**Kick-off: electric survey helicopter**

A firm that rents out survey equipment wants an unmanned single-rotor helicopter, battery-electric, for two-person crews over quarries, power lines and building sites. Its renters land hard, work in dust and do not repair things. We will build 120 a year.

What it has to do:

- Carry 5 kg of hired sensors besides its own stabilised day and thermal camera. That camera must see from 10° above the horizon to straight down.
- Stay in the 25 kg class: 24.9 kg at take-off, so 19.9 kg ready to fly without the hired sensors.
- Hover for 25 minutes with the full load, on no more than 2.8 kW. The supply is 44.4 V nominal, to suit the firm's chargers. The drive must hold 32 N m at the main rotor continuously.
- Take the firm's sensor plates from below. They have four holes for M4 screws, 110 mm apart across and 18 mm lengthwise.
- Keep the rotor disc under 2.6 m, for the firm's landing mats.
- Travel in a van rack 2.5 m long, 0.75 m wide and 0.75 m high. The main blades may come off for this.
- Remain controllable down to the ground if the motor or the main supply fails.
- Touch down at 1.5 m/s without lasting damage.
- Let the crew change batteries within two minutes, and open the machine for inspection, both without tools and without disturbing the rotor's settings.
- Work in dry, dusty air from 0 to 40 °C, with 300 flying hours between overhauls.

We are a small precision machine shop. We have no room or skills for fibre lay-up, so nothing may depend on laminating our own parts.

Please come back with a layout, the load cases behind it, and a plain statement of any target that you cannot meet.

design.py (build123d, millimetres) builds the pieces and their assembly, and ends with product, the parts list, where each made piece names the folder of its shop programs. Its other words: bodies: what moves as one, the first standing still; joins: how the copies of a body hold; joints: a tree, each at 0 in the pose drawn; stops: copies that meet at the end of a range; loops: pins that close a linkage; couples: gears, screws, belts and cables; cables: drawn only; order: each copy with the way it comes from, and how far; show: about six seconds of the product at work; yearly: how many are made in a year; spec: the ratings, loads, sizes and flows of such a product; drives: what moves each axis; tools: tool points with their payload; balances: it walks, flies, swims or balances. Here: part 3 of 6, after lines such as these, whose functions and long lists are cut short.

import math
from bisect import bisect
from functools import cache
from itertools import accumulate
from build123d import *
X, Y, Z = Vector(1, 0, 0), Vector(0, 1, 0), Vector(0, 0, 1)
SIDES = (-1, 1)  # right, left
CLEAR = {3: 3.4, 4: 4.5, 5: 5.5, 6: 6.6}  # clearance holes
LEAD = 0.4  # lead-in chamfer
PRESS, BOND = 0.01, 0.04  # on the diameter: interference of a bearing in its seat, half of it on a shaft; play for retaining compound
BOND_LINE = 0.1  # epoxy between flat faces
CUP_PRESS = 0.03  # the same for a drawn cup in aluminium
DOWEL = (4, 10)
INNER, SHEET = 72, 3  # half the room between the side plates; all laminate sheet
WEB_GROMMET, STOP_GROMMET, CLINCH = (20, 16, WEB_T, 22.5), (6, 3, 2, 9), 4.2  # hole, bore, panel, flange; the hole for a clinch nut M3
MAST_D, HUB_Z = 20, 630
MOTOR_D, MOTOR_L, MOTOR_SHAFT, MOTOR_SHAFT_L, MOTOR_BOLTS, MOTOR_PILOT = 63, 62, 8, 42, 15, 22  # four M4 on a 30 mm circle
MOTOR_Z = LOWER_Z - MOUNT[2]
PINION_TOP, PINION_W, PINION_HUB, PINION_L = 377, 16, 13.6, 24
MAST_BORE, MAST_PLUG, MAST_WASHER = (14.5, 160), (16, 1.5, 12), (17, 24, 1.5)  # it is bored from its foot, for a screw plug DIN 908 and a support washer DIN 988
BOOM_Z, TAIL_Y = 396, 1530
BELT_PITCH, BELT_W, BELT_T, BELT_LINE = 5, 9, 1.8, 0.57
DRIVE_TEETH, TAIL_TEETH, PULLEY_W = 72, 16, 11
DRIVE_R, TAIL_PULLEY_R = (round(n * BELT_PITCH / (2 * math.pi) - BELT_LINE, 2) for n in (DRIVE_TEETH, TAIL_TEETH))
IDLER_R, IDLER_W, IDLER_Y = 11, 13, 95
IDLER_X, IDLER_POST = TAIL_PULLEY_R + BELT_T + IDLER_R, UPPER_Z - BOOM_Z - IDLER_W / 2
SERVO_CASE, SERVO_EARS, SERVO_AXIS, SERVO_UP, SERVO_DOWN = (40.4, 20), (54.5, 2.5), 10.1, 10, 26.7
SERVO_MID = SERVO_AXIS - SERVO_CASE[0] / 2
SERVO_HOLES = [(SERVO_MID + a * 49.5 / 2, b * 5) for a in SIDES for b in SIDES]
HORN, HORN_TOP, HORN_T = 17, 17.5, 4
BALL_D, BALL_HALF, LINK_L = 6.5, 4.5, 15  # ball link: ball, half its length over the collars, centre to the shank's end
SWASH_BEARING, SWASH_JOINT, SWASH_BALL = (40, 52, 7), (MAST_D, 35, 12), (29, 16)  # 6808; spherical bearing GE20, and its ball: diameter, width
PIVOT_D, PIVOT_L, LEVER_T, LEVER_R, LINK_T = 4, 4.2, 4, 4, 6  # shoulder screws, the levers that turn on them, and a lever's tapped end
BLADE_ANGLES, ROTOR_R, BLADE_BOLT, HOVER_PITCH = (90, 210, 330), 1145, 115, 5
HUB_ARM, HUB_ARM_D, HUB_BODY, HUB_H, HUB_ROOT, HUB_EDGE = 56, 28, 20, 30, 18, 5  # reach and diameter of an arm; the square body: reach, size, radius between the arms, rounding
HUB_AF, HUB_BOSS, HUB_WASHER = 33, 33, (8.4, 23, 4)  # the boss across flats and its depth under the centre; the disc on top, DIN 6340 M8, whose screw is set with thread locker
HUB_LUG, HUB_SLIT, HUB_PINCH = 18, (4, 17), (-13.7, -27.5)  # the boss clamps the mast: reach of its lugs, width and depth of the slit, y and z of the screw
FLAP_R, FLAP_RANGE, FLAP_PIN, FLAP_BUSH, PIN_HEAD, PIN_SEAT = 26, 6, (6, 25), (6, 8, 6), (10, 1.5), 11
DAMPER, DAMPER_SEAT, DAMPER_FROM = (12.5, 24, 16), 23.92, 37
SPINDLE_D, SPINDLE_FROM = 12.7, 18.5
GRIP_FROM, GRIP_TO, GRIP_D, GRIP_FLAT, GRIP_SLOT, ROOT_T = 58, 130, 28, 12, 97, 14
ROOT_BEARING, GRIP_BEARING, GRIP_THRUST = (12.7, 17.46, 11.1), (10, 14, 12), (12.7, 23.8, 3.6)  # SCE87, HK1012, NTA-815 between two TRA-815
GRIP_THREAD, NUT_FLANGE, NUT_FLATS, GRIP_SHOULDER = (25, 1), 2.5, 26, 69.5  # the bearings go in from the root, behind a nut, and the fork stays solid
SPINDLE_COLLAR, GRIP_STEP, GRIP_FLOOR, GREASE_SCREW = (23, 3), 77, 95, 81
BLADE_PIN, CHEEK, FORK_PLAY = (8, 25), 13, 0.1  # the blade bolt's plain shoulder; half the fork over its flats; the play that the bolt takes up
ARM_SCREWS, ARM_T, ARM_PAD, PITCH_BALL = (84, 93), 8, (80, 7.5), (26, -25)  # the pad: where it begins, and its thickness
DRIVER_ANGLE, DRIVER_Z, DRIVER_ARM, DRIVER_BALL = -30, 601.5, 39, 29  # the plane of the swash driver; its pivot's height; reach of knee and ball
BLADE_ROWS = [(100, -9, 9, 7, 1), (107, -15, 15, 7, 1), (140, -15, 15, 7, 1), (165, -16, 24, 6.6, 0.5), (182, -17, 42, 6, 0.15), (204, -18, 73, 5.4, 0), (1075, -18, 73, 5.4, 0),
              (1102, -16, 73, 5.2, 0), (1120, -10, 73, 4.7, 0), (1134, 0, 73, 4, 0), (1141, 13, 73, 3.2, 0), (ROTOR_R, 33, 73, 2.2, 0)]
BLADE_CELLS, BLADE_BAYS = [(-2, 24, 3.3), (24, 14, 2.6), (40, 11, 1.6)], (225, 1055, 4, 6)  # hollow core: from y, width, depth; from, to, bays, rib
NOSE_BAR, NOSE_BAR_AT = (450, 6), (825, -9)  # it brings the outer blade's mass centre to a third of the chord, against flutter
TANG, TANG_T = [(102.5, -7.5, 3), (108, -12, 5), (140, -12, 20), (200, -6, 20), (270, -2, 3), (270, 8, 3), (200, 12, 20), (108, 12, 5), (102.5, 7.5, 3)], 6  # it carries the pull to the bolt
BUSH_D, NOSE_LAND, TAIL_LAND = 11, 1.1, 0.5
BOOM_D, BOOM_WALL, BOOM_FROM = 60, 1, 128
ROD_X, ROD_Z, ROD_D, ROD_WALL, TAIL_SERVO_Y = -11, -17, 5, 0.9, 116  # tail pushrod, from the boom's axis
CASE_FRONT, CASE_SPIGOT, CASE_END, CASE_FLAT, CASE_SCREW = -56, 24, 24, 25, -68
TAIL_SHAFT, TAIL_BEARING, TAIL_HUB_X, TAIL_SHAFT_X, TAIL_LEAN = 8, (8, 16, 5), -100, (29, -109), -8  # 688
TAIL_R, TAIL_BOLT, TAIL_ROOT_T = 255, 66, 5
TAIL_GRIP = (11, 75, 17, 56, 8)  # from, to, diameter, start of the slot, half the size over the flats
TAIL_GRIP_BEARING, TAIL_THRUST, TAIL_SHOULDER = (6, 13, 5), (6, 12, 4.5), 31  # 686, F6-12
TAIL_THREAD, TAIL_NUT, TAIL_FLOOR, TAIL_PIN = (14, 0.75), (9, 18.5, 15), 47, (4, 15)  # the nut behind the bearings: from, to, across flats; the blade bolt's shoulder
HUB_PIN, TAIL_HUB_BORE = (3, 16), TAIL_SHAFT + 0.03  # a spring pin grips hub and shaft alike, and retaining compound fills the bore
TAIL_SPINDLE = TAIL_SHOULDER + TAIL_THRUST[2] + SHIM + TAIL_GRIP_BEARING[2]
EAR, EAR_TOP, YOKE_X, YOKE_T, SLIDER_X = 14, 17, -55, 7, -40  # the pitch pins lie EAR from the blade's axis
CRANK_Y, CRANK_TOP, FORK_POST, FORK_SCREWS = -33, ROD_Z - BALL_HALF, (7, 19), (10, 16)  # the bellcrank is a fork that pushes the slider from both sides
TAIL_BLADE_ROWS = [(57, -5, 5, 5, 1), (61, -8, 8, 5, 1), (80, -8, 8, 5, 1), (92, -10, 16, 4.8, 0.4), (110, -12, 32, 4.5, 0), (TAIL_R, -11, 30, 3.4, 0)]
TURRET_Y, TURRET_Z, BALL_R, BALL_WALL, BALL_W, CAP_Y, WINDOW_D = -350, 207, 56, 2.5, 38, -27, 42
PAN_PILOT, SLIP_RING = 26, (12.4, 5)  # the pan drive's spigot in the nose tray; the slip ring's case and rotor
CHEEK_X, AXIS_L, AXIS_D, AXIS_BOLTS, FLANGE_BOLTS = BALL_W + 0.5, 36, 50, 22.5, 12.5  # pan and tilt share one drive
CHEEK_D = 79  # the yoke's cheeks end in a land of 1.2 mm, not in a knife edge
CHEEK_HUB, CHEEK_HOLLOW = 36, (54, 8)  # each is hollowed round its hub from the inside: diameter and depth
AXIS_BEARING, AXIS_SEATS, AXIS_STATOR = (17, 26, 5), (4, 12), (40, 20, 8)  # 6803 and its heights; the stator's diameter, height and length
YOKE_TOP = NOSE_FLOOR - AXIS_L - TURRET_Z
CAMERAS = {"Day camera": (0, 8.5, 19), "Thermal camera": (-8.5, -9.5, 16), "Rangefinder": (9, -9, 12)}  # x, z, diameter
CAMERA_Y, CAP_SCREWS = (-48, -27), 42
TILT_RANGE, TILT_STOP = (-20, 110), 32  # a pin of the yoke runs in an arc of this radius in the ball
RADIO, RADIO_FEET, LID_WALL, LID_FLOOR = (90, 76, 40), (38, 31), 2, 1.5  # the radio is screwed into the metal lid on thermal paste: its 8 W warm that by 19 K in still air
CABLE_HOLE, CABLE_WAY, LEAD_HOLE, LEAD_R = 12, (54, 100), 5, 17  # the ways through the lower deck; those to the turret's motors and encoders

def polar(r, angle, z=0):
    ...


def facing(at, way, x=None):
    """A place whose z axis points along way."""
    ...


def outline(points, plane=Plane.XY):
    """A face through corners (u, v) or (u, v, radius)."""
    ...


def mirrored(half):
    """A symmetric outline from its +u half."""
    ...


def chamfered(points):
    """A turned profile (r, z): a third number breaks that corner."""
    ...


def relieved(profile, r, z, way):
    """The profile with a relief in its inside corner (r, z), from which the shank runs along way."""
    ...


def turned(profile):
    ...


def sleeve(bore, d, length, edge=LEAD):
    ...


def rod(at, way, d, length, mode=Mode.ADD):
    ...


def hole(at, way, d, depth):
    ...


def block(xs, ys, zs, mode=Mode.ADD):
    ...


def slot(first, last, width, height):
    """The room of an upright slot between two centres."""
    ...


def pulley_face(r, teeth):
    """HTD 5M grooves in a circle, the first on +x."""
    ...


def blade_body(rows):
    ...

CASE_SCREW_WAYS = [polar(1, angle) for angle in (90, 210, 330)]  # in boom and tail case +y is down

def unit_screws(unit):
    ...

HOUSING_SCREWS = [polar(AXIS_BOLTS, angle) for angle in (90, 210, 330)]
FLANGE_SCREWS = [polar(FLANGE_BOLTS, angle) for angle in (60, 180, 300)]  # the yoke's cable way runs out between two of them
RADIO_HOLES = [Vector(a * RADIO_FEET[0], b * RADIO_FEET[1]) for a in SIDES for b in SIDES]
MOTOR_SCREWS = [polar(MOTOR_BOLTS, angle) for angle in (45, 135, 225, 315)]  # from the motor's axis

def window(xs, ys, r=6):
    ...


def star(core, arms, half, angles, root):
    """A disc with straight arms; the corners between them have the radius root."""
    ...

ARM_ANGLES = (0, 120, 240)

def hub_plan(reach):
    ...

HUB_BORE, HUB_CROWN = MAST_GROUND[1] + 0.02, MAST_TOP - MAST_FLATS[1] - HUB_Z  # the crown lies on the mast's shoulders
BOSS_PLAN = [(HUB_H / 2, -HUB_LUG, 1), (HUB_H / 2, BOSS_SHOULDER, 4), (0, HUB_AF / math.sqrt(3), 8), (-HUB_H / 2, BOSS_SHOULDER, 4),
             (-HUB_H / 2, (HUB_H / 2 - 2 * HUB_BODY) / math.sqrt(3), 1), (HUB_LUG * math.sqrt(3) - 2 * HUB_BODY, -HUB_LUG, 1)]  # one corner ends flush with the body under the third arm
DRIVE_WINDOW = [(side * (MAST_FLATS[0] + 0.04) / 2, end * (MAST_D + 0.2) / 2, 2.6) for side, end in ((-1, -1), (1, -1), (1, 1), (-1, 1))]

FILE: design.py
# The spindle swings in an upright slot, whose lip is the flap stop.
FLAP_LIFT = (DAMPER_FROM - FLAP_R) * math.tan(math.radians(FLAP_RANGE))
FLAP_SLOT, SLOT_FLOOR = (round(SPINDLE_D / math.cos(math.radians(FLAP_RANGE)) + 2 * FLAP_LIFT, 1), SPINDLE_D + 0.3), SPINDLE_FROM - 1.2


def flap_slot():
    return SlotOverall(*FLAP_SLOT, rotation=90, mode=Mode.PRIVATE).face()


@cache
def make_rotor_hub():  # in the first blade's frame
    body, swing = hub_plan(HUB_BODY), flap_slot()
    with BuildPart() as hub:
        extrude(Pos(0, 0, -HUB_H / 2) * body, HUB_H, dir=Z)
        fillet([e for e in hub.edges().group_by(Axis.Z)[-1] if max((e @ 0.5).dot(polar(1, a)) for a in ARM_ANGLES) < HUB_BODY - 0.01], HUB_EDGE)
        for angle in ARM_ANGLES:
            out, across = polar(1, angle), polar(1, angle + 90)
            rod(out * HUB_BODY, out, HUB_ARM_D, HUB_ARM - HUB_BODY)
            hole(out * DAMPER_FROM, out, DAMPER_SEAT, HUB_ARM)
            extrude(facing(out * SLOT_FLOOR, out, across) * swing, HUB_ARM, dir=out, mode=Mode.SUBTRACT)
            for side in SIDES:
                hole(out * FLAP_R, across * side, FLAP_BUSH[1] - PRESS, FLAP_PIN[1] / 2)
                hole(out * FLAP_R + across * side * FLAP_PIN[1] / 2, across * side, PIN_SEAT, 2)
        extrude(Pos(0, 0, -HUB_BOSS) * outline(BOSS_PLAN), HUB_BOSS - HUB_H / 2, dir=Z)
        hole((0, 0, -HUB_BOSS), Z, HUB_BORE, HUB_BOSS + HUB_CROWN)
        extrude(Pos(0, 0, HUB_CROWN) * outline(DRIVE_WINDOW), HUB_H, dir=Z, mode=Mode.SUBTRACT)
        block((-HUB_SLIT[0] / 2, HUB_SLIT[0] / 2), (-HUB_LUG, 0), (-HUB_BOSS, HUB_SLIT[1] - HUB_BOSS), Mode.SUBTRACT)
        hole((0, *HUB_PINCH), X, CLEAR[4], HUB_H / 2)
        hole((0, *HUB_PINCH), -X, 4, HUB_H / 2)
        hole(polar(HUB_AF / 2, DRIVER_ANGLE + 90, DRIVER_Z - HUB_Z), polar(-1, DRIVER_ANGLE + 90), 4, HUB_AF / 2)
    return hub.part


@cache
def make_flap_damper():  # polyurethane of 80 Shore A, tight on the spindle
    with BuildPart() as damper:
        turned([(DAMPER[0] / 2, 0), (DAMPER[1] / 2, 0), (DAMPER[1] / 2, DAMPER[2]), (DAMPER[0] / 2, DAMPER[2])])
    return damper.part


DAMPER_TO = DAMPER_FROM + DAMPER[2]
ROOT_SHIM = (13, 16, GRIP_FROM - DAMPER_TO - 0.2)  # it keeps the grip out, and the damper in


SPINDLE_L, SPINDLE_STEP = GRIP_FLOOR - 0.5 - SPINDLE_FROM, GRIP_SHOULDER + GRIP_THRUST[2] - SPINDLE_FROM  # the collar bears on the thrust bearing
SPINDLE_GROUND, SPINDLE_TIP = (SPINDLE_D - 0.01, GRIP_BEARING[0] - 0.01), SPINDLE_L - GRIP_BEARING[2] - 1


def spindle_profile(stock=0):
    (shank, journal), collar, end = (d / 2 + stock for d in SPINDLE_GROUND), SPINDLE_COLLAR[0] / 2, SPINDLE_STEP + SPINDLE_COLLAR[1]
    return chamfered([(0, 0), (shank, 0, LEAD + stock), (shank, SPINDLE_STEP), (collar, SPINDLE_STEP, LEAD), (collar, end, LEAD), (GRIP_BEARING[1] / 2 - 0.5, end),
                      (journal, SPINDLE_TIP), (journal, SPINDLE_L, LEAD + stock), (0, SPINDLE_L)])


@cache
def make_spindle():
    with BuildPart() as spindle:
        turned(relieved(spindle_profile(), SPINDLE_GROUND[0] / 2, SPINDLE_STEP, -1))
        hole((0, -SPINDLE_D, FLAP_R - SPINDLE_FROM), Y, FLAP_PIN[0], 2 * SPINDLE_D)
    return spindle.part


def nut_profile(bore, d, flange, thread, tapped, length):
    """A flanged ring nut: its thread has a relief under the flange, and a plain nose beyond tapped."""
    major, core, relief = thread[0] / 2, thread[0] / 2 - 0.75 * thread[1], flange + 2 * thread[1]
    nose = [(core, length, 0.2)] if length > tapped else []
    return chamfered([(bore / 2, 0, 0.3), (d / 2, 0, LEAD), (d / 2, flange), (core, flange), (core, relief), (major, relief), (major, tapped - major + core), (core, tapped), *nose, (bore / 2, length, 0.3)])


def ring_nut(profile, flats):
    with BuildPart() as nut:
        turned(profile)
        for side in SIDES:
            block((side * flats / 2, side * flats), (-flats, flats), (0, GRIP_TO), Mode.SUBTRACT)
    return nut.part


NUT_L, GRIP_MOUTH = GRIP_SHOULDER - GRIP_FROM, GRIP_FROM + NUT_FLANGE
GRIP_NUT = nut_profile(ROOT_BEARING[1] - CUP_PRESS, GRIP_D, NUT_FLANGE, GRIP_THREAD, NUT_L, NUT_L)


@cache
def make_grip_nut():
    return ring_nut(GRIP_NUT, NUT_FLATS)


GRIP_L, GRIP_TAP = GRIP_TO - GRIP_MOUTH, NUT_L - NUT_FLANGE + 1.5
GRIP_BORES = [(GRIP_THREAD[0] - GRIP_THREAD[1], GRIP_STEP - GRIP_MOUTH), (GRIP_BEARING[1] - CUP_PRESS, GRIP_FLOOR - GRIP_MOUTH)]  # each with its depth


def grip_profile(outside, bores):
    """The barrel as turned, before its mouth is tapped."""
    steps = [(d / 2, z) for (d, depth), start in zip(bores, [0, *(depth for d, depth in bores)]) for z in (start, depth)]
    return chamfered([*outside, (0, outside[-1][1]), (0, bores[-1][1]), *steps[::-1]])


GRIP, FORK_HALF = grip_profile([(GRIP_D / 2, 0), (GRIP_D / 2, GRIP_L, 1)], GRIP_BORES), (ROOT_T + FORK_PLAY) / 2
ARM_SEAT = [(side * (ARM_T / 2 + 0.02), r - GRIP_MOUTH, 2.1) for side, r in ((-1, ARM_PAD[0] - 2.2), (1, ARM_PAD[0] - 2.2), (1, GRIP_SLOT + 4), (-1, GRIP_SLOT + 4))]  # its walls carry the arm's moment


@cache
def make_blade_grip():  # z runs outward, x along the blade bolt and down
    with BuildPart() as grip:
        turned(GRIP)
        hole((0, 0, 0), Z, GRIP_THREAD[0], GRIP_TAP)
        block((-FORK_HALF, FORK_HALF), (-GRIP_D, GRIP_D), (GRIP_SLOT - GRIP_MOUTH, GRIP_L), Mode.SUBTRACT)
        extrude(outline(ARM_SEAT, Plane.XZ.offset(GRIP_FLAT)), GRIP_D, dir=-Y, mode=Mode.SUBTRACT)
        for side in SIDES:
            block((side * CHEEK, side * GRIP_D), (-GRIP_D, GRIP_D), (BLADE_BOLT - GRIP_MOUTH - 8, GRIP_L), Mode.SUBTRACT)
        hole((-GRIP_D, 0, BLADE_BOLT - GRIP_MOUTH), X, BLADE_PIN[0], 2 * GRIP_D)
        hole((0, 0, GREASE_SCREW - GRIP_MOUTH), -X, 3, GRIP_D)
        for r in ARM_SCREWS:
            hole((0, 0, r - GRIP_MOUTH), -Y, 4, GRIP_D)
    return grip.part

@cache
def make_pitch_arm():  # in the blade's frame
    x, face, pad, back = PITCH_BALL[0], PITCH_BALL[1] + BALL_HALF, ARM_PAD[0], -GRIP_FLAT - ARM_PAD[1]
    near, far = (-HUB_ARM_D / 2 - room for room in (1.4, 2.5))  # its inner side clears the flap pin's head, and the hub's arm as the blade flaps
    with BuildPart() as arm:
        extrude(outline([(GRIP_SLOT, -GRIP_FLAT), (pad, -GRIP_FLAT), (pad, far, 2.6), (x + 16, far, 20), (x + 8, near, 20), (x - 4, near, 1.5), (x - 4, face, 1.5),
                         (x + 8, face, 20), (x + 16, face - 1.5, 20), (pad - 12, face - 1.5, 20), (pad - 2, back, 20), (GRIP_SLOT, back)]), ARM_T / 2, both=True)
        hole((x, face, 0), Y, 3, 6)
        for r in ARM_SCREWS:
            hole((r, back, 0), Y, CLEAR[4], ARM_PAD[1])
    return arm.part


def blade_cells():
    """The hollows of a blade half: corners and depth. The first of them begins behind the tang."""
    start, end, bays, rib = BLADE_BAYS
    bay, tang = (end - start + rib) / bays, max(p[0] for p in TANG) + rib
    spans = [(max(x, tang) if y < 0 else x, x + bay - rib, y, y + width, depth) for x in (start + k * bay for k in range(bays)) for y, width, depth in BLADE_CELLS]
    return [([(a, y0, 4.5), (b, y0, 4.5), (b, y1, 4.5), (a, y1, 4.5)], depth) for a, b, y0, y1, depth in spans]


def tang_pocket():
    return Face(outline(TANG).outer_wire().offset_2d(0.3))


@cache
def make_blade_tang():
    with BuildPart() as tang:
        extrude(outline(TANG), TANG_T, dir=Z)
        hole((BLADE_BOLT, 0, 0), Z, BUSH_D, TANG_T)
    return tang.part


def nose_groove():
    (x, y), length, width = NOSE_BAR_AT, NOSE_BAR[0] / 2 + 2.6, NOSE_BAR[1] / 2 + BOND_LINE
    return outline([(x + a * length, y + b * width, 2.6) for a, b in ((-1, -1), (1, -1), (1, 1), (-1, 1))])


@cache
def make_nose_bar():
    with BuildPart() as bar:
        Box(NOSE_BAR[0], NOSE_BAR[1], NOSE_BAR[1])
    return bar.part


def blade_half(side):
    with BuildPart() as half:
        add(blade_body(BLADE_ROWS))
        split(bisect_by=Plane.XY.offset(BOND_LINE / 2))
        for corners, depth in blade_cells():
            extrude(outline(corners), depth, dir=Z, mode=Mode.SUBTRACT)
        extrude(nose_groove(), NOSE_BAR[1] / 2 + BOND_LINE, dir=Z, mode=Mode.SUBTRACT)
        extrude(tang_pocket(), TANG_T / 2 + BOND_LINE, dir=Z, mode=Mode.SUBTRACT)
        hole((BLADE_BOLT, 0, 0), Z, BUSH_D, ROOT_T)
        if side < 0:
            mirror(about=Plane.XY, mode=Mode.REPLACE)
    return half.part


@cache
def make_blade_upper_half():
    return blade_half(1)


@cache
def make_blade_lower_half():
    return blade_half(-1)


BLADE_BUSH = sleeve(BLADE_PIN[0] + 0.02, BUSH_D - BOND, ROOT_T, 0.2)


@cache
def make_blade_bush():
    with BuildPart() as bush:
        turned(BLADE_BUSH)
    return bush.part


# ---------------------------------------------------------------- tail rotor

CASE_R, CASE_BORES, CASE_DOME = BOOM_D / 2, ((51.5, -42), (38, 15)), 22  # each bore and where it ends; the radius of the round end
CASE_START, SPIGOT_R = CASE_FRONT - CASE_SPIGOT, BOOM_D / 2 - BOOM_WALL - 0.15
TAIL_CASE = [*chamfered([(CASE_BORES[0][0] / 2, CASE_START, LEAD), (SPIGOT_R, CASE_START, 0.8), (SPIGOT_R, CASE_FRONT), (CASE_R, CASE_FRONT)]), (CASE_R, CASE_END, CASE_DOME), (0, CASE_END),
             (0, CASE_BORES[1][1]), (CASE_BORES[1][0] / 2, CASE_BORES[1][1]), (CASE_BORES[1][0] / 2, CASE_BORES[0][1]), (CASE_BORES[0][0] / 2, CASE_BORES[0][1])]
CRANK_WINDOW, CRANK_FLOOR = [(8, CRANK_Y - 17, 4.5), (40, CRANK_Y - 17), (40, CRANK_Y + 15), (8, CRANK_Y + 15, 4.5)], -5
CRANK_SCREWS, CRANK_BRACKET_W, CASE_LIGHTER = (-5, 3), 10, (15.2, 20)  # the last: place and size of two lightening holes
CASE_WINDOW, CASE_HOLLOW = ((-16, 16), (-17, 14)), (51, -18.5, -13)  # underneath, the pulley goes into the belt's loop here; the hollow's diameter, its flat and its end


def case_hollow():
    with BuildSketch() as hollow:
        Circle(CASE_HOLLOW[0] / 2)
        split(bisect_by=Plane.YZ.offset(CASE_HOLLOW[1]))
        fillet([v for v in hollow.vertices() if v.X < 0], 8.5)
    return hollow.sketch.face()


@cache
def make_tail_case():  # z runs aft and +y is down
    hollow = case_hollow()
    with BuildPart() as case:
        turned(TAIL_CASE)
        extrude(Pos(0, 0, CASE_START) * hollow, CASE_HOLLOW[2] - CASE_START, dir=Z, mode=Mode.SUBTRACT)
        extrude(Plane.XZ * window(*CASE_WINDOW), CASE_R, dir=Y, mode=Mode.SUBTRACT)
        for side in SIDES:
            hole((0, side * CASE_LIGHTER[0], CASE_START), Z, CASE_LIGHTER[1], 6 - CASE_START)
            hole((side * CASE_FLAT, 0, 0), side * X, 22, 10)
            hole((side * CASE_FLAT, 0, 0), -side * X, TAIL_BEARING[1] - PRESS, TAIL_BEARING[2])
        hole((-CASE_R, 0, 0), X, TAIL_BEARING[1] - 3, BOOM_D)
        block((-CASE_R - 1, -CASE_FLAT), (-CASE_R, CASE_R), (CRANK_Y - 6, CRANK_Y + 6), Mode.SUBTRACT)
        extrude(outline(CRANK_WINDOW, Plane.YZ.offset(CRANK_FLOOR)), CASE_R, dir=-X, mode=Mode.SUBTRACT)
        for y in CRANK_SCREWS:
            hole((0, y, CRANK_Y), -X, 3, CASE_R)
        for way in CASE_SCREW_WAYS:
            hole(Z * CASE_SCREW, way, 3, CASE_R)
    return case.part


CLIP = (6, 12, 0.7)  # E-clip DIN 6799
TAIL_SHAFT_L, CLIP_Z = TAIL_SHAFT_X[0] - TAIL_SHAFT_X[1], [TAIL_SHAFT_X[0] - CASE_FLAT - CLIP[2] - 0.1, TAIL_SHAFT_X[0] + CASE_FLAT]
TAIL_PULLEY_SCREW = 10  # x of the pulley's set screw
TAIL_SHAFT_PROFILE = chamfered([(0, 0), (TAIL_SHAFT / 2, 0, LEAD), *((r / 2, z + dz) for z in CLIP_Z for r, dz in ((TAIL_SHAFT, 0), (CLIP[0], 0), (CLIP[0], CLIP[2] + 0.1), (TAIL_SHAFT, CLIP[2] + 0.1))),
                                (TAIL_SHAFT / 2, TAIL_SHAFT_L, LEAD), (0, TAIL_SHAFT_L)])


@cache
def make_tail_shaft():  # z runs toward the rotor
    with BuildPart() as shaft:
        turned(TAIL_SHAFT_PROFILE)
        z = TAIL_SHAFT_X[0] - TAIL_PULLEY_SCREW
        block((-5, 0.6 - TAIL_SHAFT / 2), (-5, 5), (z - 3.5, z + 3.5), Mode.SUBTRACT)
        hole((0, -5, TAIL_SHAFT_X[0] - TAIL_HUB_X), Y, HUB_PIN[0], 10)
    return shaft.part


TAIL_JOURNAL = (TAIL_GRIP_BEARING[0] + PRESS / 2) / 2
TAIL_HUB_HALF = [(8, TAIL_NUT[0] - 0.5, LEAD), (4, TAIL_NUT[0] - 0.5), (4, TAIL_NUT[1]), (TAIL_JOURNAL, TAIL_NUT[1]), (TAIL_JOURNAL, TAIL_SPINDLE, 0.2), (0, TAIL_SPINDLE)]
TAIL_HUB = chamfered([*((p[0], -p[1], *p[2:]) for p in TAIL_HUB_HALF[::-1]), *TAIL_HUB_HALF])


@cache
def make_tail_hub():
    with BuildPart() as hub:
        turned(TAIL_HUB)
        hole((-10, 0, 0), X, TAIL_HUB_BORE, 20)
        hole((0, -10, 0), Y, HUB_PIN[0], 20)
        for side in SIDES:
            hole((0, 0, side * TAIL_SPINDLE), -side * Z, 4, 9)
    return hub.part


TAIL_GRIP_L, TAIL_FORK_HALF = TAIL_GRIP[1] - TAIL_GRIP[0], (TAIL_ROOT_T + FORK_PLAY) / 2
TAIL_TAP, TAIL_SEAT, EAR_T, EAR_R = TAIL_NUT[1] - TAIL_GRIP[0] - 1.3, TAIL_GRIP_BEARING[1] + 0.02, EAR_TOP - TAIL_GRIP[0], EAR + LEVER_R + 1
TAIL_BORES = [(TAIL_THREAD[0] - TAIL_THREAD[1], TAIL_NUT[1] - TAIL_GRIP[0]), (TAIL_SEAT, TAIL_FLOOR - TAIL_GRIP[0])]
TAIL_GRIP_PROFILE = grip_profile([(EAR_R, 0), (EAR_R, EAR_T), (TAIL_GRIP[2] / 2, EAR_T), (TAIL_GRIP[2] / 2, TAIL_GRIP_L, 1)], TAIL_BORES)
TAIL_GRIP_NUT = nut_profile(9, TAIL_GRIP[2], TAIL_GRIP[0] - TAIL_NUT[0], TAIL_THREAD, TAIL_NUT[1] - TAIL_NUT[0] - 2, TAIL_NUT[1] - TAIL_NUT[0])
TAIL_SPACER = sleeve(9, TAIL_SEAT - 0.1, TAIL_SHOULDER - TAIL_NUT[1] - TAIL_GRIP_BEARING[2], 0.2)


@cache
def make_tail_grip_nut():
    return ring_nut(TAIL_GRIP_NUT, TAIL_NUT[2])


@cache
def make_tail_spacer():
    with BuildPart() as spacer:
        turned(TAIL_SPACER)
    return spacer.part


@cache
def make_tail_grip():  # z runs outward, x along the blade bolt
    d, slot, flat = TAIL_GRIP[2:]
    ear = outline([(-LEVER_R, 0), (LEVER_R, 0), (LEVER_R, EAR + LEVER_R, LEVER_R - 0.1), (-LEVER_R, EAR + LEVER_R, LEVER_R - 0.1)])
    with BuildPart() as grip:
        turned(TAIL_GRIP_PROFILE)
        hole((0, 0, 0), Z, TAIL_THREAD[0], TAIL_TAP)
        extrude(Face(Wire.make_circle(25)) - Face(Wire.make_circle(d / 2)) - ear, EAR_TOP - TAIL_GRIP[0], dir=Z, mode=Mode.SUBTRACT)
        block((-TAIL_FORK_HALF, TAIL_FORK_HALF), (-d, d), (slot - TAIL_GRIP[0], TAIL_GRIP_L), Mode.SUBTRACT)
        for side in SIDES:
            block((side * flat, side * d), (-d, d), (TAIL_BOLT - TAIL_GRIP[0] - 5, TAIL_GRIP_L), Mode.SUBTRACT)
        hole((-d, 0, TAIL_BOLT - TAIL_GRIP[0]), X, TAIL_PIN[0], 2 * d)
        hole((0, EAR, 0), Z, 3, EAR_TOP - TAIL_GRIP[0])
    return grip.part


@cache
def make_tail_blade():
    with BuildPart() as blade:
        add(blade_body(TAIL_BLADE_ROWS))
        hole((TAIL_BOLT, 0, 0), Z, TAIL_PIN[0] + 0.05, TAIL_ROOT_T)
    return blade.part


SLIDER_BEARING, YOKE_Z = (10, 19, 5), SLIDER_X - YOKE_X  # 6800; z runs from the bearing's middle toward the rotor
SLIDER_JOURNAL = (SLIDER_BEARING[0] + PRESS / 2) / 2
SLIDER_CLIP, RING_CLIP, CLIP_GROOVE = (9.6, 12.6, 1), (16.1, 19.6, 1), (2.5, 3.6)  # each ring of the bearing lies between a shoulder and a clip; the outer one has no lugs, and clears the slider by 1.7
SLIDER = chamfered([(TAIL_SHAFT / 2 + 0.025, -4.8), (SLIDER_JOURNAL, -4.8, 0.2), (SLIDER_JOURNAL, -CLIP_GROOVE[1]), (SLIDER_CLIP[0] / 2, -CLIP_GROOVE[1]), (SLIDER_CLIP[0] / 2, -CLIP_GROOVE[0]), (SLIDER_JOURNAL, -CLIP_GROOVE[0]),
                    (SLIDER_JOURNAL, 2.5), (6.3, 2.5), (6.3, YOKE_Z - YOKE_T / 2), (26, YOKE_Z - YOKE_T / 2), (26, YOKE_Z + YOKE_T / 2), (TAIL_SHAFT / 2 + 0.025, YOKE_Z + YOKE_T / 2)])
YOKE_HALF = [(-6, -7, 3), (-EAR - 4, 7, 3), (-EAR - 4, EAR_TOP, 1), (4 - EAR, EAR_TOP, 1), (4 - EAR, 9, 3.5)]


@cache
def make_pitch_slider():
    yoke = outline([*YOKE_HALF, *((-x, -y, r) for x, y, r in YOKE_HALF)])
    with BuildPart() as slider:
        turned(SLIDER)
        extrude(Pos(0, 0, YOKE_Z - YOKE_T / 2) * (Face(Wire.make_circle(30)) - yoke), YOKE_T, dir=Z, mode=Mode.SUBTRACT)
        for side in SIDES:
            hole((-side * EAR, side * EAR_TOP, YOKE_Z), -side * Y, 3, 6.5)
    return slider.part


RING_LUG, RING_Z, RING_LIP = -CRANK_TOP - 0.1, (-3.5, 5), SLIDER_BEARING[1] - 2


@cache
def make_slider_ring():
    face = star(12, RING_LUG, 3.5, (-90, 90), 3.5)
    with BuildPart() as ring:
        extrude(Pos(0, 0, RING_Z[0]) * face, RING_Z[1] - RING_Z[0], dir=Z)
        hole((0, 0, -SLIDER_BEARING[2] / 2), Z, SLIDER_BEARING[1] - PRESS, 10)
        hole((0, 0, RING_Z[0]), Z, RING_LIP, 10)
        hole((0, 0, CLIP_GROOVE[0]), Z, RING_CLIP[1], CLIP_GROOVE[1] - CLIP_GROOVE[0])
        for side in SIDES:
            hole((0, side * RING_LUG, 0), -side * Y, 3, 5.5)
    return ring.part


TAIL_LINK = YOKE_X - TAIL_HUB_X


@cache
def make_tail_link():
    with BuildPart() as link:
        with BuildSketch():
            with Locations((0, 0), (TAIL_LINK, 0)):
                Circle(LEVER_R - 0.2)
            with Locations((TAIL_LINK / 2, 0)):
                Rectangle(TAIL_LINK, 4.5)
        extrude(amount=LEVER_T)
        for x in (0, TAIL_LINK):
            hole((x, 0, 0), Z, PIVOT_D, LEVER_T)
    return link.part


CRANK_IN, CRANK_R, FORK_H = ROD_X - SLIDER_X, 4.5, -2 * CRANK_TOP
FORK_SLOT = (-CRANK_Y - 0.1, -CRANK_Y + 0.6, PIVOT_D + 0.05)  # the ring's pins run in these: from, to, width
FORK_END = FORK_SLOT[1] + CRANK_R


@cache
def make_bellcrank():
    r, eye = CRANK_R, slot((0, FORK_SLOT[0]), (0, FORK_SLOT[1]), FORK_SLOT[2], LEVER_T)
    with BuildPart() as crank:
        extrude(outline([(-r, -r, 4.4), (CRANK_IN + r, -r, 4.4), (CRANK_IN + r, r, 4.4), (r, r, 4), (r, FORK_END, 4.4), (-r, FORK_END, 4.4)]), LEVER_T, dir=Z)
        add(eye, mode=Mode.SUBTRACT)
        for at, d in (((0, 0, 0), PIVOT_D), ((CRANK_IN, 0, 0), 3.1), *(((0, y, 0), CLEAR[3]) for y in FORK_SCREWS)):
            hole(at, Z, d, LEVER_T)
    return crank.part


@cache
def make_crank_fork():  # z runs down from the upper arm's back
    r, eye = CRANK_R, slot((0, FORK_SLOT[0]), (0, FORK_SLOT[1]), FORK_SLOT[2], LEVER_T)
    with BuildPart() as fork:
        extrude(window((-r, r), (-r, FORK_END), 4.4), LEVER_T, dir=Z)
        block((-r, r), FORK_POST, (0, LEVER_T + FORK_H))
        add(eye, mode=Mode.SUBTRACT)
        hole((0, 0, 0), Z, PIVOT_D, LEVER_T)
        for y in FORK_SCREWS:
            hole((0, y, LEVER_T + FORK_H), -Z, 3, 8)
    return fork.part


CRANK_FOOT, CRANK_LUG = CRANK_TOP + 0.1, 7


@cache
def make_bellcrank_bracket():  # x as on the helicopter, y up
    wall, tip = -CASE_FLAT - 4, SLIDER_X - CRANK_R
    half = [(-CASE_FLAT, CRANK_FOOT + 6), (SLIDER_X + CRANK_R, CRANK_FOOT), (tip, CRANK_FOOT), (tip, CRANK_FOOT + CRANK_LUG, 1.5), (wall, CRANK_FOOT + CRANK_LUG, 3.5)]
    with BuildPart() as bracket:
        extrude(outline([*half, *((x, -y, *r) for x, y, *r in half[::-1])]), CRANK_BRACKET_W / 2, both=True)
        for side in SIDES:
            hole((SLIDER_X, side * CRANK_FOOT, 0), side * Y, 3, CRANK_LUG)
        for y in CRANK_SCREWS:
            hole((wall, -y, 0), X, CLEAR[3], 4)
    return bracket.part


PUSHROD_L = TAIL_Y + CRANK_Y - TAIL_SERVO_Y - 2 * LINK_L


@cache
def make_pushrod():
    with BuildPart() as tube:
        rod((0, 0, 0), Z, ROD_D, PUSHROD_L)
        hole((0, 0, 0), Z, ROD_D - 2 * ROD_WALL, PUSHROD_L)
    return tube.part


# ---------------------------------------------------------------- camera turret

AXIS_SEAT = (AXIS_BEARING[1] - PRESS) / 2
AXIS_HOUSING = chamfered([(AXIS_SEAT, AXIS_SEATS[0], LEAD), (17, AXIS_SEATS[0], LEAD), (17, 14), (AXIS_D / 2, 17), (AXIS_D / 2, AXIS_L, LEAD), (AXIS_STATOR[0] / 2, AXIS_L, LEAD), (AXIS_STATOR[0] / 2, AXIS_STATOR[1]),
                          (17, AXIS_STATOR[1]), (17, AXIS_SEATS[1] + 6), (AXIS_SEAT, AXIS_SEATS[1] + 6, LEAD), (AXIS_SEAT, AXIS_SEATS[1]), (11.5, AXIS_SEATS[1]), (11.5, AXIS_SEATS[0] + 5), (AXIS_SEAT, AXIS_SEATS[0] + 5)])
AXIS_CLIP, AXIS_BORE, AXIS_WEB = AXIS_SEATS[1] + AXIS_BEARING[2], 13, (12, 15, 6.8)  # the web turns the slip ring's rotor through a soft sleeve: from, to, bore
AXIS_SHAFT = chamfered([(AXIS_BORE / 2, 0), (16, 0, LEAD), (16, 3), (9.8, 3), (9.8, AXIS_SEATS[0]), (8.5, AXIS_SEATS[0]), (8.5, AXIS_CLIP), (8.1, AXIS_CLIP), (8.1, AXIS_CLIP + 1.1), (8.5, AXIS_CLIP + 1.1),
                        (8.5, AXIS_L - 2, LEAD), (AXIS_BORE / 2, AXIS_L - 2), *((d / 2, AXIS_WEB[k]) for d, k in ((AXIS_BORE, 1), (AXIS_WEB[2], 1), (AXIS_WEB[2], 0), (AXIS_BORE, 0)))])
AXIS_SPACER = sleeve(17.1, 19.6, AXIS_SEATS[1] - AXIS_SEATS[0] - AXIS_BEARING[2], 0.2)


@cache
def make_axis_housing():
    with BuildPart() as housing:
        turned(AXIS_HOUSING)
        for at in HOUSING_SCREWS:
            hole(at + Z * AXIS_L, -Z, 3, 9)
    return housing.part


@cache
def make_axis_shaft():
    with BuildPart() as shaft:
        turned(AXIS_SHAFT)
        for at in FLANGE_SCREWS:
            hole(at, Z, 3, 3)
    return shaft.part


@cache
def make_axis_spacer():
    with BuildPart() as spacer:
        turned(AXIS_SPACER)
    return spacer.part


PAN_CAP_Z = AXIS_L - 1.7  # the cap centres the slip ring on the pan bearings, and the turret in the nose tray
PAN_CAP = chamfered([(SLIP_RING[0] / 2 + 0.025, PAN_CAP_Z), ((AXIS_STATOR[0] - BOND) / 2, PAN_CAP_Z), ((AXIS_STATOR[0] - BOND) / 2, AXIS_L), (PAN_PILOT / 2, AXIS_L),
                     (PAN_PILOT / 2, AXIS_L + SHEET, LEAD), (SLIP_RING[0] / 2 + 0.025, AXIS_L + SHEET, 0.3)])


@cache
def make_pan_cap():  # of laminate, which does not chafe the leads that pass it
    with BuildPart() as cap:
        turned(PAN_CAP)
        for side in SIDES:
            hole((side * LEAD_R, 0, PAN_CAP_Z), Z, 4, SHEET)
    return cap.part


TILT = facing((CHEEK_X, 0, 0), -X, Z)  # the tilt drive, from the ball's centre
BULKHEAD, TILT_SEAT = CHEEK_X - AXIS_L, TAIL_BEARING[1] + 0.05  # the seat is bored after printing, and its bearing bonded


@cache
def make_turret_yoke():
    with BuildPart() as yoke:
        Sphere(BALL_R, rotation=(0, 90, 0))
        rod((-BALL_R - 1, 0, 0), X, CHEEK_D, 2 * BALL_R + 2, Mode.INTERSECT)
        block((-CHEEK_X - 6, CHEEK_X + 6), (-16, 16), (20, YOKE_TOP))
        fillet(yoke.edges().filter_by(Axis.Y).group_by(Axis.Z)[-1], 6)
        block((-CHEEK_X, CHEEK_X), (-BALL_R - 1, BALL_R + 1), (-BALL_R - 1, YOKE_TOP - 6), Mode.SUBTRACT)
        for side in SIDES:
            hole((side * CHEEK_X, 0, 0), side * X, *CHEEK_HOLLOW)
            rod((side * CHEEK_X, 0, 0), side * X, CHEEK_HUB, CHEEK_HOLLOW[1])
        hole((-CHEEK_X, 0, 0), -X, 8.3, BALL_R)  # the pivot pin is bonded in, lined up by its bearing
        hole((-CHEEK_X, 0, TILT_STOP), -X, DOWEL[0] + 0.3, BALL_R)
        hole((0, 0, YOKE_TOP), -Z, 10, 6)
        for at in FLANGE_SCREWS:
            hole(at + Z * YOKE_TOP, -Z, CLEAR[3], 6)
            hole(at + Z * (YOKE_TOP - 3), -Z, 6.2, 4)
            seat = (TILT * Pos(at)).position
            hole(seat, X, CLEAR[3], BALL_R)
            hole(seat + X * 3, X, 6.2, BALL_R)
        block((CHEEK_X, CHEEK_X + 3.5), (-2.5, 2.5), (-3, YOKE_TOP - 2.5), Mode.SUBTRACT)  # cable way
        block((0, CHEEK_X + 3.5), (-2.5, 2.5), (YOKE_TOP - 6, YOKE_TOP - 2.5), Mode.SUBTRACT)
    return yoke.part


def ball_skin(inset=0):
    return Solid.make_sphere(BALL_R - inset, Plane.YZ) & Solid.make_box(2 * (BALL_W - inset), 2 * BALL_R, 2 * BALL_R, Plane((inset - BALL_W, -BALL_R, -BALL_R)))


def stop_track(width):
    """The way of the yoke's stop pin on the ball's right side. Its ends are drawn in by the pin's play."""
    play = math.degrees(0.25 / TILT_STOP)
    with BuildSketch(Plane.YZ.offset(-BALL_W)) as track:
        SlotArc(Edge.make_three_point_arc(*(polar(TILT_STOP, 90 - a) for a in (TILT_RANGE[0] + play, sum(TILT_RANGE) / 2, TILT_RANGE[1] - play))), width)
    return track.sketch


@cache
def make_camera_ball():
    rib, track = stop_track(DOWEL[0] + 5), stop_track(DOWEL[0] + 0.6)
    with BuildPart() as ball:
        add(ball_skin() - ball_skin(BALL_WALL))
        extrude(rib, 4.5, dir=X)
        extrude(track, 3, dir=X, mode=Mode.SUBTRACT)
        rod((-BALL_W, 0, 0), X, 22, 7)
        rod((BULKHEAD - 3, 0, 0), X, AXIS_D + 2, 3)
        add(ball_skin(1) & Solid.make_box(3, BALL_R, 40, Plane((BULKHEAD - 3, 0, -20))))
        for side in SIDES:
            add(ball_skin(1) & Solid.make_cylinder(5, 11, Plane((0, CAP_Y, side * CAP_SCREWS), z_dir=Y)))
            hole((0, CAP_Y, side * CAP_SCREWS), Y, 2.3, 8)
        block((-BALL_R, BALL_R), (-BALL_R - 1, CAP_Y), (-BALL_R, BALL_R), Mode.SUBTRACT)
        hole((BULKHEAD, 0, 0), X, AXIS_D + 0.4, BALL_R)
        hole((-BALL_W, 0, 0), X, TILT_SEAT, TAIL_BEARING[2])
        hole((-BALL_W, 0, 0), X, 13, BALL_R)
        for side in SIDES:
            hole((BULKHEAD, 0, side * LEAD_R), -X, LEAD_HOLE, 3)
        for at in HOUSING_SCREWS:
            seat = (TILT * Pos(at + Z * AXIS_L)).position
            hole(seat, -X, CLEAR[3], 3)
            hole(seat - X * 3, -X, 6.4, BALL_R)
    return ball.part


WINDOW_Y, WINDOW_T = -51.5, 2


@cache
def make_camera_cap():
    with BuildPart() as cap:
        add(ball_skin() - ball_skin(BALL_WALL))
        add(ball_skin(1) & Solid.make_cone(WINDOW_D / 2 + 11, WINDOW_D / 2 + 1, 15, Plane((0, -BALL_R, 0), z_dir=Y)))
        for side in SIDES:
            add(ball_skin(1) & Solid.make_cylinder(5, 20, Plane((0, CAP_Y, side * CAP_SCREWS), z_dir=-Y)))
            hole((0, CAP_Y, side * CAP_SCREWS), -Y, CLEAR[3], 20)
            hole((0, CAP_Y - 2.5, side * CAP_SCREWS), -Y, 6.2, 20)
        block((-BALL_R, BALL_R), (CAP_Y, BALL_R + 1), (-BALL_R - 1, BALL_R + 1), Mode.SUBTRACT)
        hole((0, WINDOW_Y + WINDOW_T, 0), -Y, WINDOW_D + 0.3, 10)
        for x, z, d in CAMERAS.values():
            hole((x, CAP_Y, z), -Y, d + 0.3, BALL_R)
    return cap.part


# ---------------------------------------------------------------- bought parts, to their catalogue sizes

def socket(across, top, depth):
    extrude(Pos(0, 0, top) * Face(Wire.make_polygon([polar(across / math.sqrt(3), a) for a in range(0, 360, 60)])), depth, dir=-Z, mode=Mode.SUBTRACT)


def hexagon(across, z, height):
    extrude(Pos(0, 0, z) * Face(Wire.make_polygon([polar(across / math.sqrt(3), a) for a in range(0, 360, 60)])), height, dir=Z)


@cache
def make_cap_screw(d, length):  # ISO 4762
    head, key = {3: (5.5, 2.5), 4: (7, 3), 5: (8.5, 4), 6: (10, 5)}[d]
    with BuildPart() as screw:
        turned(chamfered([(0, -length), (d / 2, -length, 0.12 * d), (d / 2, 0), (head / 2, 0), (head / 2, d, 0.09 * d), (0, d)]))
        socket(key, d, 0.55 * d)
    return screw.part


@cache
def make_button_screw(d, length):  # ISO 7380
    head, key = {3: (5.7, 2), 4: (7.6, 2.5), 5: (9.5, 3), 8: (14, 5)}[d]
    with BuildPart() as screw:
        turned(chamfered([(0, -length), (d / 2, -length, 0.12 * d), (d / 2, 0), (head / 2, 0), (head / 2, 0.08 * d), (0.45 * head, 0.22 * d), (0.22 * head, 0.55 * d), (0, 0.55 * d)]))
        socket(key, 0.55 * d, 0.33 * d)
    return screw.part


@cache
def make_countersunk_screw(d, length):  # ISO 10642
    with BuildPart() as screw:
        turned(chamfered([(0, -length), (d / 2, -length, 0.1 * d), (d / 2, -0.62 * d), (1.12 * d, 0), (0, 0)]))
        socket(2 * d / 3, 0, 0.44 * d)
    return screw.part


@cache
def make_tapping_screw(length):  # 2.9, pan head
    with BuildPart() as screw:
        turned([(0, -length), (0.3, -length), (1.45, 2.3 - length), (1.45, 0), (2.75, 0), (2.75, 1.4), (1.8, 2.4), (0, 2.4)])
    return screw.part


@cache
def make_set_screw(d, length):  # ISO 4026
    with BuildPart() as screw:
        turned(chamfered([(0, -length), (d / 2, -length, 0.12 * d), (d / 2, 0), (0, 0)]))
        socket(d / 2, 0, d / 2)
    return screw.part


SHOULDER_SCREWS = {4: (3, 7, 3, 2, 6), 5: (4, 9, 4, 2.5, 8), 6: (5, 10, 4.5, 3, 9.5), 8: (6, 13, 5.5, 4, 11)}  # thread, head, its height, key, length of thread


@cache
def make_shoulder_screw(d, length, thread=None):  # ISO 7379; the origin is under the head
    size, head, high, key, usual = SHOULDER_SCREWS[d]
    tip, r = -length - (thread or usual), d / 2 - 0.01
    with BuildPart() as screw:
        turned(chamfered([(0, tip), (size / 2, tip, 0.1 * size), (size / 2, -length), (r, -length), (r, 0), (head / 2, 0), (head / 2, high, 0.04 * head), (0, high)]))
        socket(key, high, 0.55 * high)
    return screw.part


@cache
def make_flap_pin():  # a shoulder screw with a low head
    (d, length), (head, high), size, threaded = FLAP_PIN, PIN_HEAD, SHOULDER_SCREWS[FLAP_PIN[0]][0], SHOULDER_SCREWS[FLAP_PIN[0]][-1]
    tip, r = -length - threaded, d / 2 - 0.01
    with BuildPart() as screw:
        turned(chamfered([(0, tip), (size / 2, tip, 0.5), (size / 2, -length), (r, -length), (r, 0), (head / 2, 0), (head / 2, high, 0.3), (0, high)]))
        socket(3, high, 2)
    return screw.part


@cache
def make_screw_plug():  # DIN 908
    d, pitch, length = MAST_PLUG
    with BuildPart() as plug:
        turned(chamfered([(0, -length), (d / 2, -length, 1), (d / 2, 0), (10.5, 0), (10.5, 3, LEAD), (0, 3)]))
        socket(8, 3, 7.5)
    return plug.part


@cache
def make_pivot_screw():
    with BuildPart() as screw:
        turned(chamfered([(0, -PIVOT_L - 4), (1.5, -PIVOT_L - 4, 0.3), (1.5, -PIVOT_L), (PIVOT_D / 2 - 0.025, -PIVOT_L), (PIVOT_D / 2 - 0.025, 0), (3, 0), (3, 2, 0.3), (0, 2)]))
        socket(2, 2, 1.4)
    return screw.part


@cache
def make_wing_screw():
    with BuildPart() as screw:
        turned(chamfered([(0, -9), (2, -9, LEAD), (2, 0), (6, 0), (6, 1.5), (4, 3), (3.5, 8, 1), (0, 8)]))
        extrude(outline(mirrored([(4, 2.5), (12, 5, 2), (12, 12, 3), (3, 7.5)]), Plane.XZ), 1, both=True)
    return screw.part


@cache
def make_locknut(d):  # ISO 10511
    across, body, height = {3: (5.5, 2.4, 4), 4: (7, 3.2, 5), 5: (8, 4.7, 6.2), 6: (10, 5.2, 7)}[d]
    with BuildPart() as nut:
        hexagon(across, 0, body)
        rod((0, 0, body), Z, across * 0.94, height - body)
        hole((0, 0, 0), Z, d, height)
    return nut.part


@cache
def make_ring(bore, d, length, edge=0):
    """Washers, shims, bearing rings, rods and pins."""
    with BuildPart() as ring:
        turned(sleeve(bore, d, length, edge) if edge else [(bore / 2, 0), (d / 2, 0), (d / 2, length), (bore / 2, length)])
    return ring.part


def ball_row(size, play=0):
    """Where the balls stand in the inner ring's groove, as (r, z) from below."""
    bore, d, width = size
    land, deep = bore / 2 + 0.16 * (d - bore) + play, 0.05 * (d - bore)
    return [(land - deep * inner, width / 2 + deep * k) for inner, k in ((0, -2), (1, -1), (1, 1), (0, 2))]


@cache
def make_inner_ring(size):
    bore, d, width = size
    groove = ball_row(size)
    with BuildPart() as ring:
        turned(chamfered([(bore / 2, 0, 0.15), (groove[0][0], 0, 0.15), *groove, (groove[0][0], width, 0.15), (bore / 2, width, 0.15)]))
    return ring.part


@cache
def make_outer_ring(size):  # with its balls and shields
    bore, d, width = size
    balls, land = ball_row(size, 0.05), d / 2 - 0.16 * (d - bore)
    with BuildPart() as ring:
        turned(chamfered([(balls[0][0], 0.3), (land, 0.3), (land, 0), (d / 2, 0, 0.15), (d / 2, width, 0.15), (land, width), (land, width - 0.3), (balls[0][0], width - 0.3), *balls[::-1]]))
    return ring.part


def make_housing_race(size):
    return make_ring(size[0] + 0.3, size[1], size[2] * 0.7, 0.15)  # with its cage


def make_shaft_race(size):
    return make_ring(size[0], size[1] - 0.3, size[2] * 0.3, 0.15)


@cache
def make_threaded_rod(length):
    return make_ring(0, 3, length).mirror(Plane.XY)


@cache
def make_drawn_cup(size):
    bore, d, length = size
    lip, wall = bore / 2 + 0.4, d / 2 - 0.6
    with BuildPart() as cup:
        turned(chamfered([(lip, 0), (d / 2, 0, 0.3), (d / 2, length, 0.3), (lip, length), (lip, length - 0.8), (wall, length - 0.8), (wall, 0.8), (lip, 0.8)]))
    return cup.part


@cache
def make_rollers(size):  # in their cage
    bore, d, length = size
    with BuildPart() as rollers:
        turned([(bore / 2, 0.85), (d / 2 - 0.63, 0.85), (d / 2 - 0.63, length - 0.85), (bore / 2, length - 0.85)])
    return rollers.part


@cache
def make_spring_pin(d, length):  # ISO 8752
    with BuildPart() as pin:
        turned([(0.3 * d, 0), (0.4 * d, 0), (d / 2, 0.2 * d), (d / 2, length - 0.2 * d), (0.4 * d, length), (0.3 * d, length)])
        block((-0.06 * d, 0.06 * d), (0, d), (0, length), Mode.SUBTRACT)
    return pin.part


@cache
def make_e_clip():
    with BuildPart() as clip:
        add(make_ring(*CLIP))
        block((-2.6, 2.6), (0, CLIP[1]), (0, CLIP[2]), Mode.SUBTRACT)
    return clip.part


@cache
def make_circlip(bore, d, thick):
    with BuildPart() as clip:
        add(make_ring(bore, d, thick))
        block((-1, 1), (0, d), (0, thick), Mode.SUBTRACT)
    return clip.part


@cache
def make_motor_stator():  # the face that bolts to its plate is z = 0
    with BuildPart() as stator:
        turned(chamfered([(4.05, 2), (MOTOR_PILOT / 2 - 0.05, 2, 0.3), (MOTOR_PILOT / 2 - 0.05, 0), (MOTOR_D / 2, 0, 2), (MOTOR_D / 2, -11), (26, -11), (26, 7 - MOTOR_L), (4.05, 7 - MOTOR_L)]))
        for at in MOTOR_SCREWS:
            hole(at, -Z, 4, 8)
    return stator.part


PINION_SCREW = PINION_TOP - PINION_L + 4

@cache
def make_motor_rotor():
    with BuildPart() as rotor:
        turned(chamfered([(0, -MOTOR_L), (MOTOR_D / 2, -MOTOR_L, 3), (MOTOR_D / 2, -11.5), (26.5, -11.5), (26.5, 6.5 - MOTOR_L), (MOTOR_SHAFT / 2 - 0.01, 6.5 - MOTOR_L), (MOTOR_SHAFT / 2 - 0.01, MOTOR_SHAFT_L, LEAD), (0, MOTOR_SHAFT_L)]))
        block((MOTOR_SHAFT / 2 - 0.6, MOTOR_SHAFT), (-4, 4), (PINION_SCREW - MOTOR_Z - 4, PINION_SCREW - MOTOR_Z + 4), Mode.SUBTRACT)
        for angle in range(0, 360, 60):
            hole(polar(18, angle, -MOTOR_L), Z, 11, 7)
    return rotor.part


@cache
def make_servo_case():
    with BuildPart() as case:
        with BuildSketch(Plane.XY.offset(-SERVO_DOWN)):
            with Locations((SERVO_MID, 0)):
                RectangleRounded(*SERVO_CASE, 1)
        extrude(amount=SERVO_DOWN + SERVO_UP)
        with BuildSketch():
            with Locations((SERVO_MID, 0)):
                RectangleRounded(SERVO_EARS[0], SERVO_CASE[1], 1.6)
            with Locations(*SERVO_HOLES):
                Circle(1.7, mode=Mode.SUBTRACT)
        extrude(amount=SERVO_EARS[1])
        rod((0, 0, SERVO_UP), Z, 13, 1.6)
        hole((0, 0, SERVO_UP + 1.6), -Z, 6, 8)
    return case.part


@cache
def make_servo_output():  # the spline with its clamped metal arm
    with BuildPart() as output:
        rod((0, 0, SERVO_UP - 6.3), Z, 5.9, HORN_TOP - SERVO_UP + 6.3)
        rod((0, 0, SERVO_UP + 1.7), Z, 10, HORN_TOP - SERVO_UP - 1.7)
        extrude(Pos(0, 0, HORN_TOP) * outline([(0, -4.9), (HORN + 3.5, -3.2, 3), (HORN + 3.5, 3.2, 3), (0, 4.9)]), HORN_T, dir=-Z)
        hole((HORN, 0, HORN_TOP), -Z, 3, HORN_T)
    return output.part


@cache
def make_link_eye():
    with BuildPart() as eye:
        rod((-1.5, 0, 0), X, 10, 3)
        turned([(0, 4), (1.5, 4), (2.5, 6.5), (2.75, LINK_L), (1.5, LINK_L), (1.5, 6), (0, 6)])
        Sphere(BALL_D / 2 + 0.03, rotation=(0, 90, 0), mode=Mode.SUBTRACT)
    return eye.part


@cache
def make_link_ball():
    with BuildPart() as ball:
        Sphere(BALL_D / 2)
        Cylinder(2.1, 2 * BALL_HALF)
        Hole(3.05 / 2)
    return ball.part


@cache
def make_swash_ball():
    with BuildPart() as ball:
        Sphere(SWASH_BALL[0] / 2)
        Box(SWASH_JOINT[1], SWASH_JOINT[1], SWASH_BALL[1], mode=Mode.INTERSECT)
        Hole(SWASH_JOINT[0] / 2)
    return ball.part


@cache
def make_swash_race():
    with BuildPart() as race:
        add(Pos(0, 0, -SWASH_JOINT[2] / 2) * make_ring(*SWASH_JOINT, 0.3))
        Sphere(SWASH_BALL[0] / 2 + 0.03, mode=Mode.SUBTRACT)
    return race.part


@cache
def make_idler_wheel():
    half, flange = IDLER_W / 2 - 0.3, IDLER_R + 2
    with BuildPart() as wheel:
        turned([(4.55, -half), (flange, -half), (flange, 1 - half), (IDLER_R, 1 - half), (IDLER_R, half - 1), (flange, half - 1), (flange, half), (4.55, half)])
    return wheel.part


@cache
def make_tail_pulley():
    half, teeth = PULLEY_W / 2, pulley_face(TAIL_PULLEY_R, TAIL_TEETH)
    with BuildPart() as pulley:
        extrude(teeth, half, dir=Z, both=True)
        for side in SIDES:
            rod((0, 0, side * half), side * Z, 29, 1)
        rod((0, 0, -half - 1), -Z, 17, 7)
        Hole(TAIL_SHAFT / 2 + 0.01)
        hole((0, 0, -TAIL_PULLEY_SCREW), -X, 4, 9)
    return pulley.part


@cache
def make_belt():
    """It leaves the mast's pulley level, and makes a quarter twist in the boom."""
    reach, lead_out = DRIVE_R + BELT_T + IDLER_R, IDLER_Y + 20
    turn = math.atan2(IDLER_Y, IDLER_X) - math.acos(reach / math.hypot(IDLER_X, IDLER_Y))
    way, middle, idler = polar(1, math.degrees(turn)), polar(1, math.degrees(turn) / 2), Vector(IDLER_X, IDLER_Y)
    edges = []
    for t in (0, BELT_T):
        r, back = DRIVE_R + t, IDLER_R + BELT_T - t
        leave, meet, out = way * r, idler - way * back, idler - X * back
        half = [Edge.make_line(leave, meet), Edge.make_three_point_arc(meet, idler - middle * back, out), Edge.make_line(out, (out.X, lead_out))]
        edges += [Edge.make_three_point_arc(leave, (0, -r), (-leave.X, leave.Y)), *half, *(e.mirror(Plane.YZ) for e in half)]
    edges += [Edge.make_line((s * TAIL_PULLEY_R, lead_out), (s * (TAIL_PULLEY_R + BELT_T), lead_out)) for s in SIDES]
    strand = [(TAIL_PULLEY_R + t, 0, s * BELT_W / 2) for t, s in ((0, -1), (BELT_T, -1), (BELT_T, 1), (0, 1))]
    with BuildPart() as belt:
        extrude(Face(Wire(edges)), BELT_W / 2, both=True)
        for start in (0, 180):
            cuts = [Pos(0, lead_out + (TAIL_Y - 40 - lead_out) * k / 6) * Rot(0, start + 15 * k, 0) * Wire.make_polygon(strand) for k in range(7)]
            add(Solid.make_loft([*cuts, Pos(0, 40) * cuts[-1]], ruled=True))
        revolve(Face(Pos(0, TAIL_Y) * Rot(0, 90, 0) * Wire.make_polygon(strand)), Axis((0, TAIL_Y, 0), X), 180)
    return belt.part


def unit_box(unit, ribs=0):
    """An electronic unit in its case, with two threads in its base."""
    x, y, width, length, height = unit
    with BuildPart() as case:
        extrude(outline(mirrored([(width / 2, -length / 2, 3), (width / 2, length / 2, 3)])), height, dir=Z)
        for k in range(ribs):
            u = (k - (ribs - 1) / 2) * width / (ribs + 1)
            block((u - 1.6, u + 1.6), (-length, length), (height - 8, height), Mode.SUBTRACT)
        for u, v in unit_screws(unit):
            hole((u - x, v - y, 0), Z, 3, 7)
    return case.part


@cache
def make_pack(width, length, height, edge=3):
    with BuildPart() as pack:
        Box(width, length, height, align=(Align.CENTER, Align.CENTER, Align.MIN))
        if edge:
            fillet(pack.edges().filter_by(Axis.Y), edge)
    return pack.part


@cache
def make_data_radio():
    with BuildPart() as radio:
        add(make_pack(*RADIO))
        for at in RADIO_HOLES:
            hole(at, Z, 3, 6)
    return radio.part


@cache
def make_grommet(hole_d, bore, panel, d):  # z = 0 is one face of the panel
    lip = 0.1 * d
    with BuildPart() as grommet:
        turned([(bore / 2, lip), (d / 2, lip, 0.4 * lip), (d / 2, 0), (hole_d / 2, 0), (hole_d / 2, -panel), (d / 2, -panel), (d / 2, -panel - lip, 0.4 * lip), (bore / 2, -panel - lip)])
    return grommet.part


@cache
def make_clinch_nut():  # M3
    with BuildPart() as nut:
        turned([(1.5, -0.9), (CLINCH / 2, -0.9), (CLINCH / 2, 0), (3.15, 0), (3.15, 1.5), (1.5, 1.5)])
    return nut.part
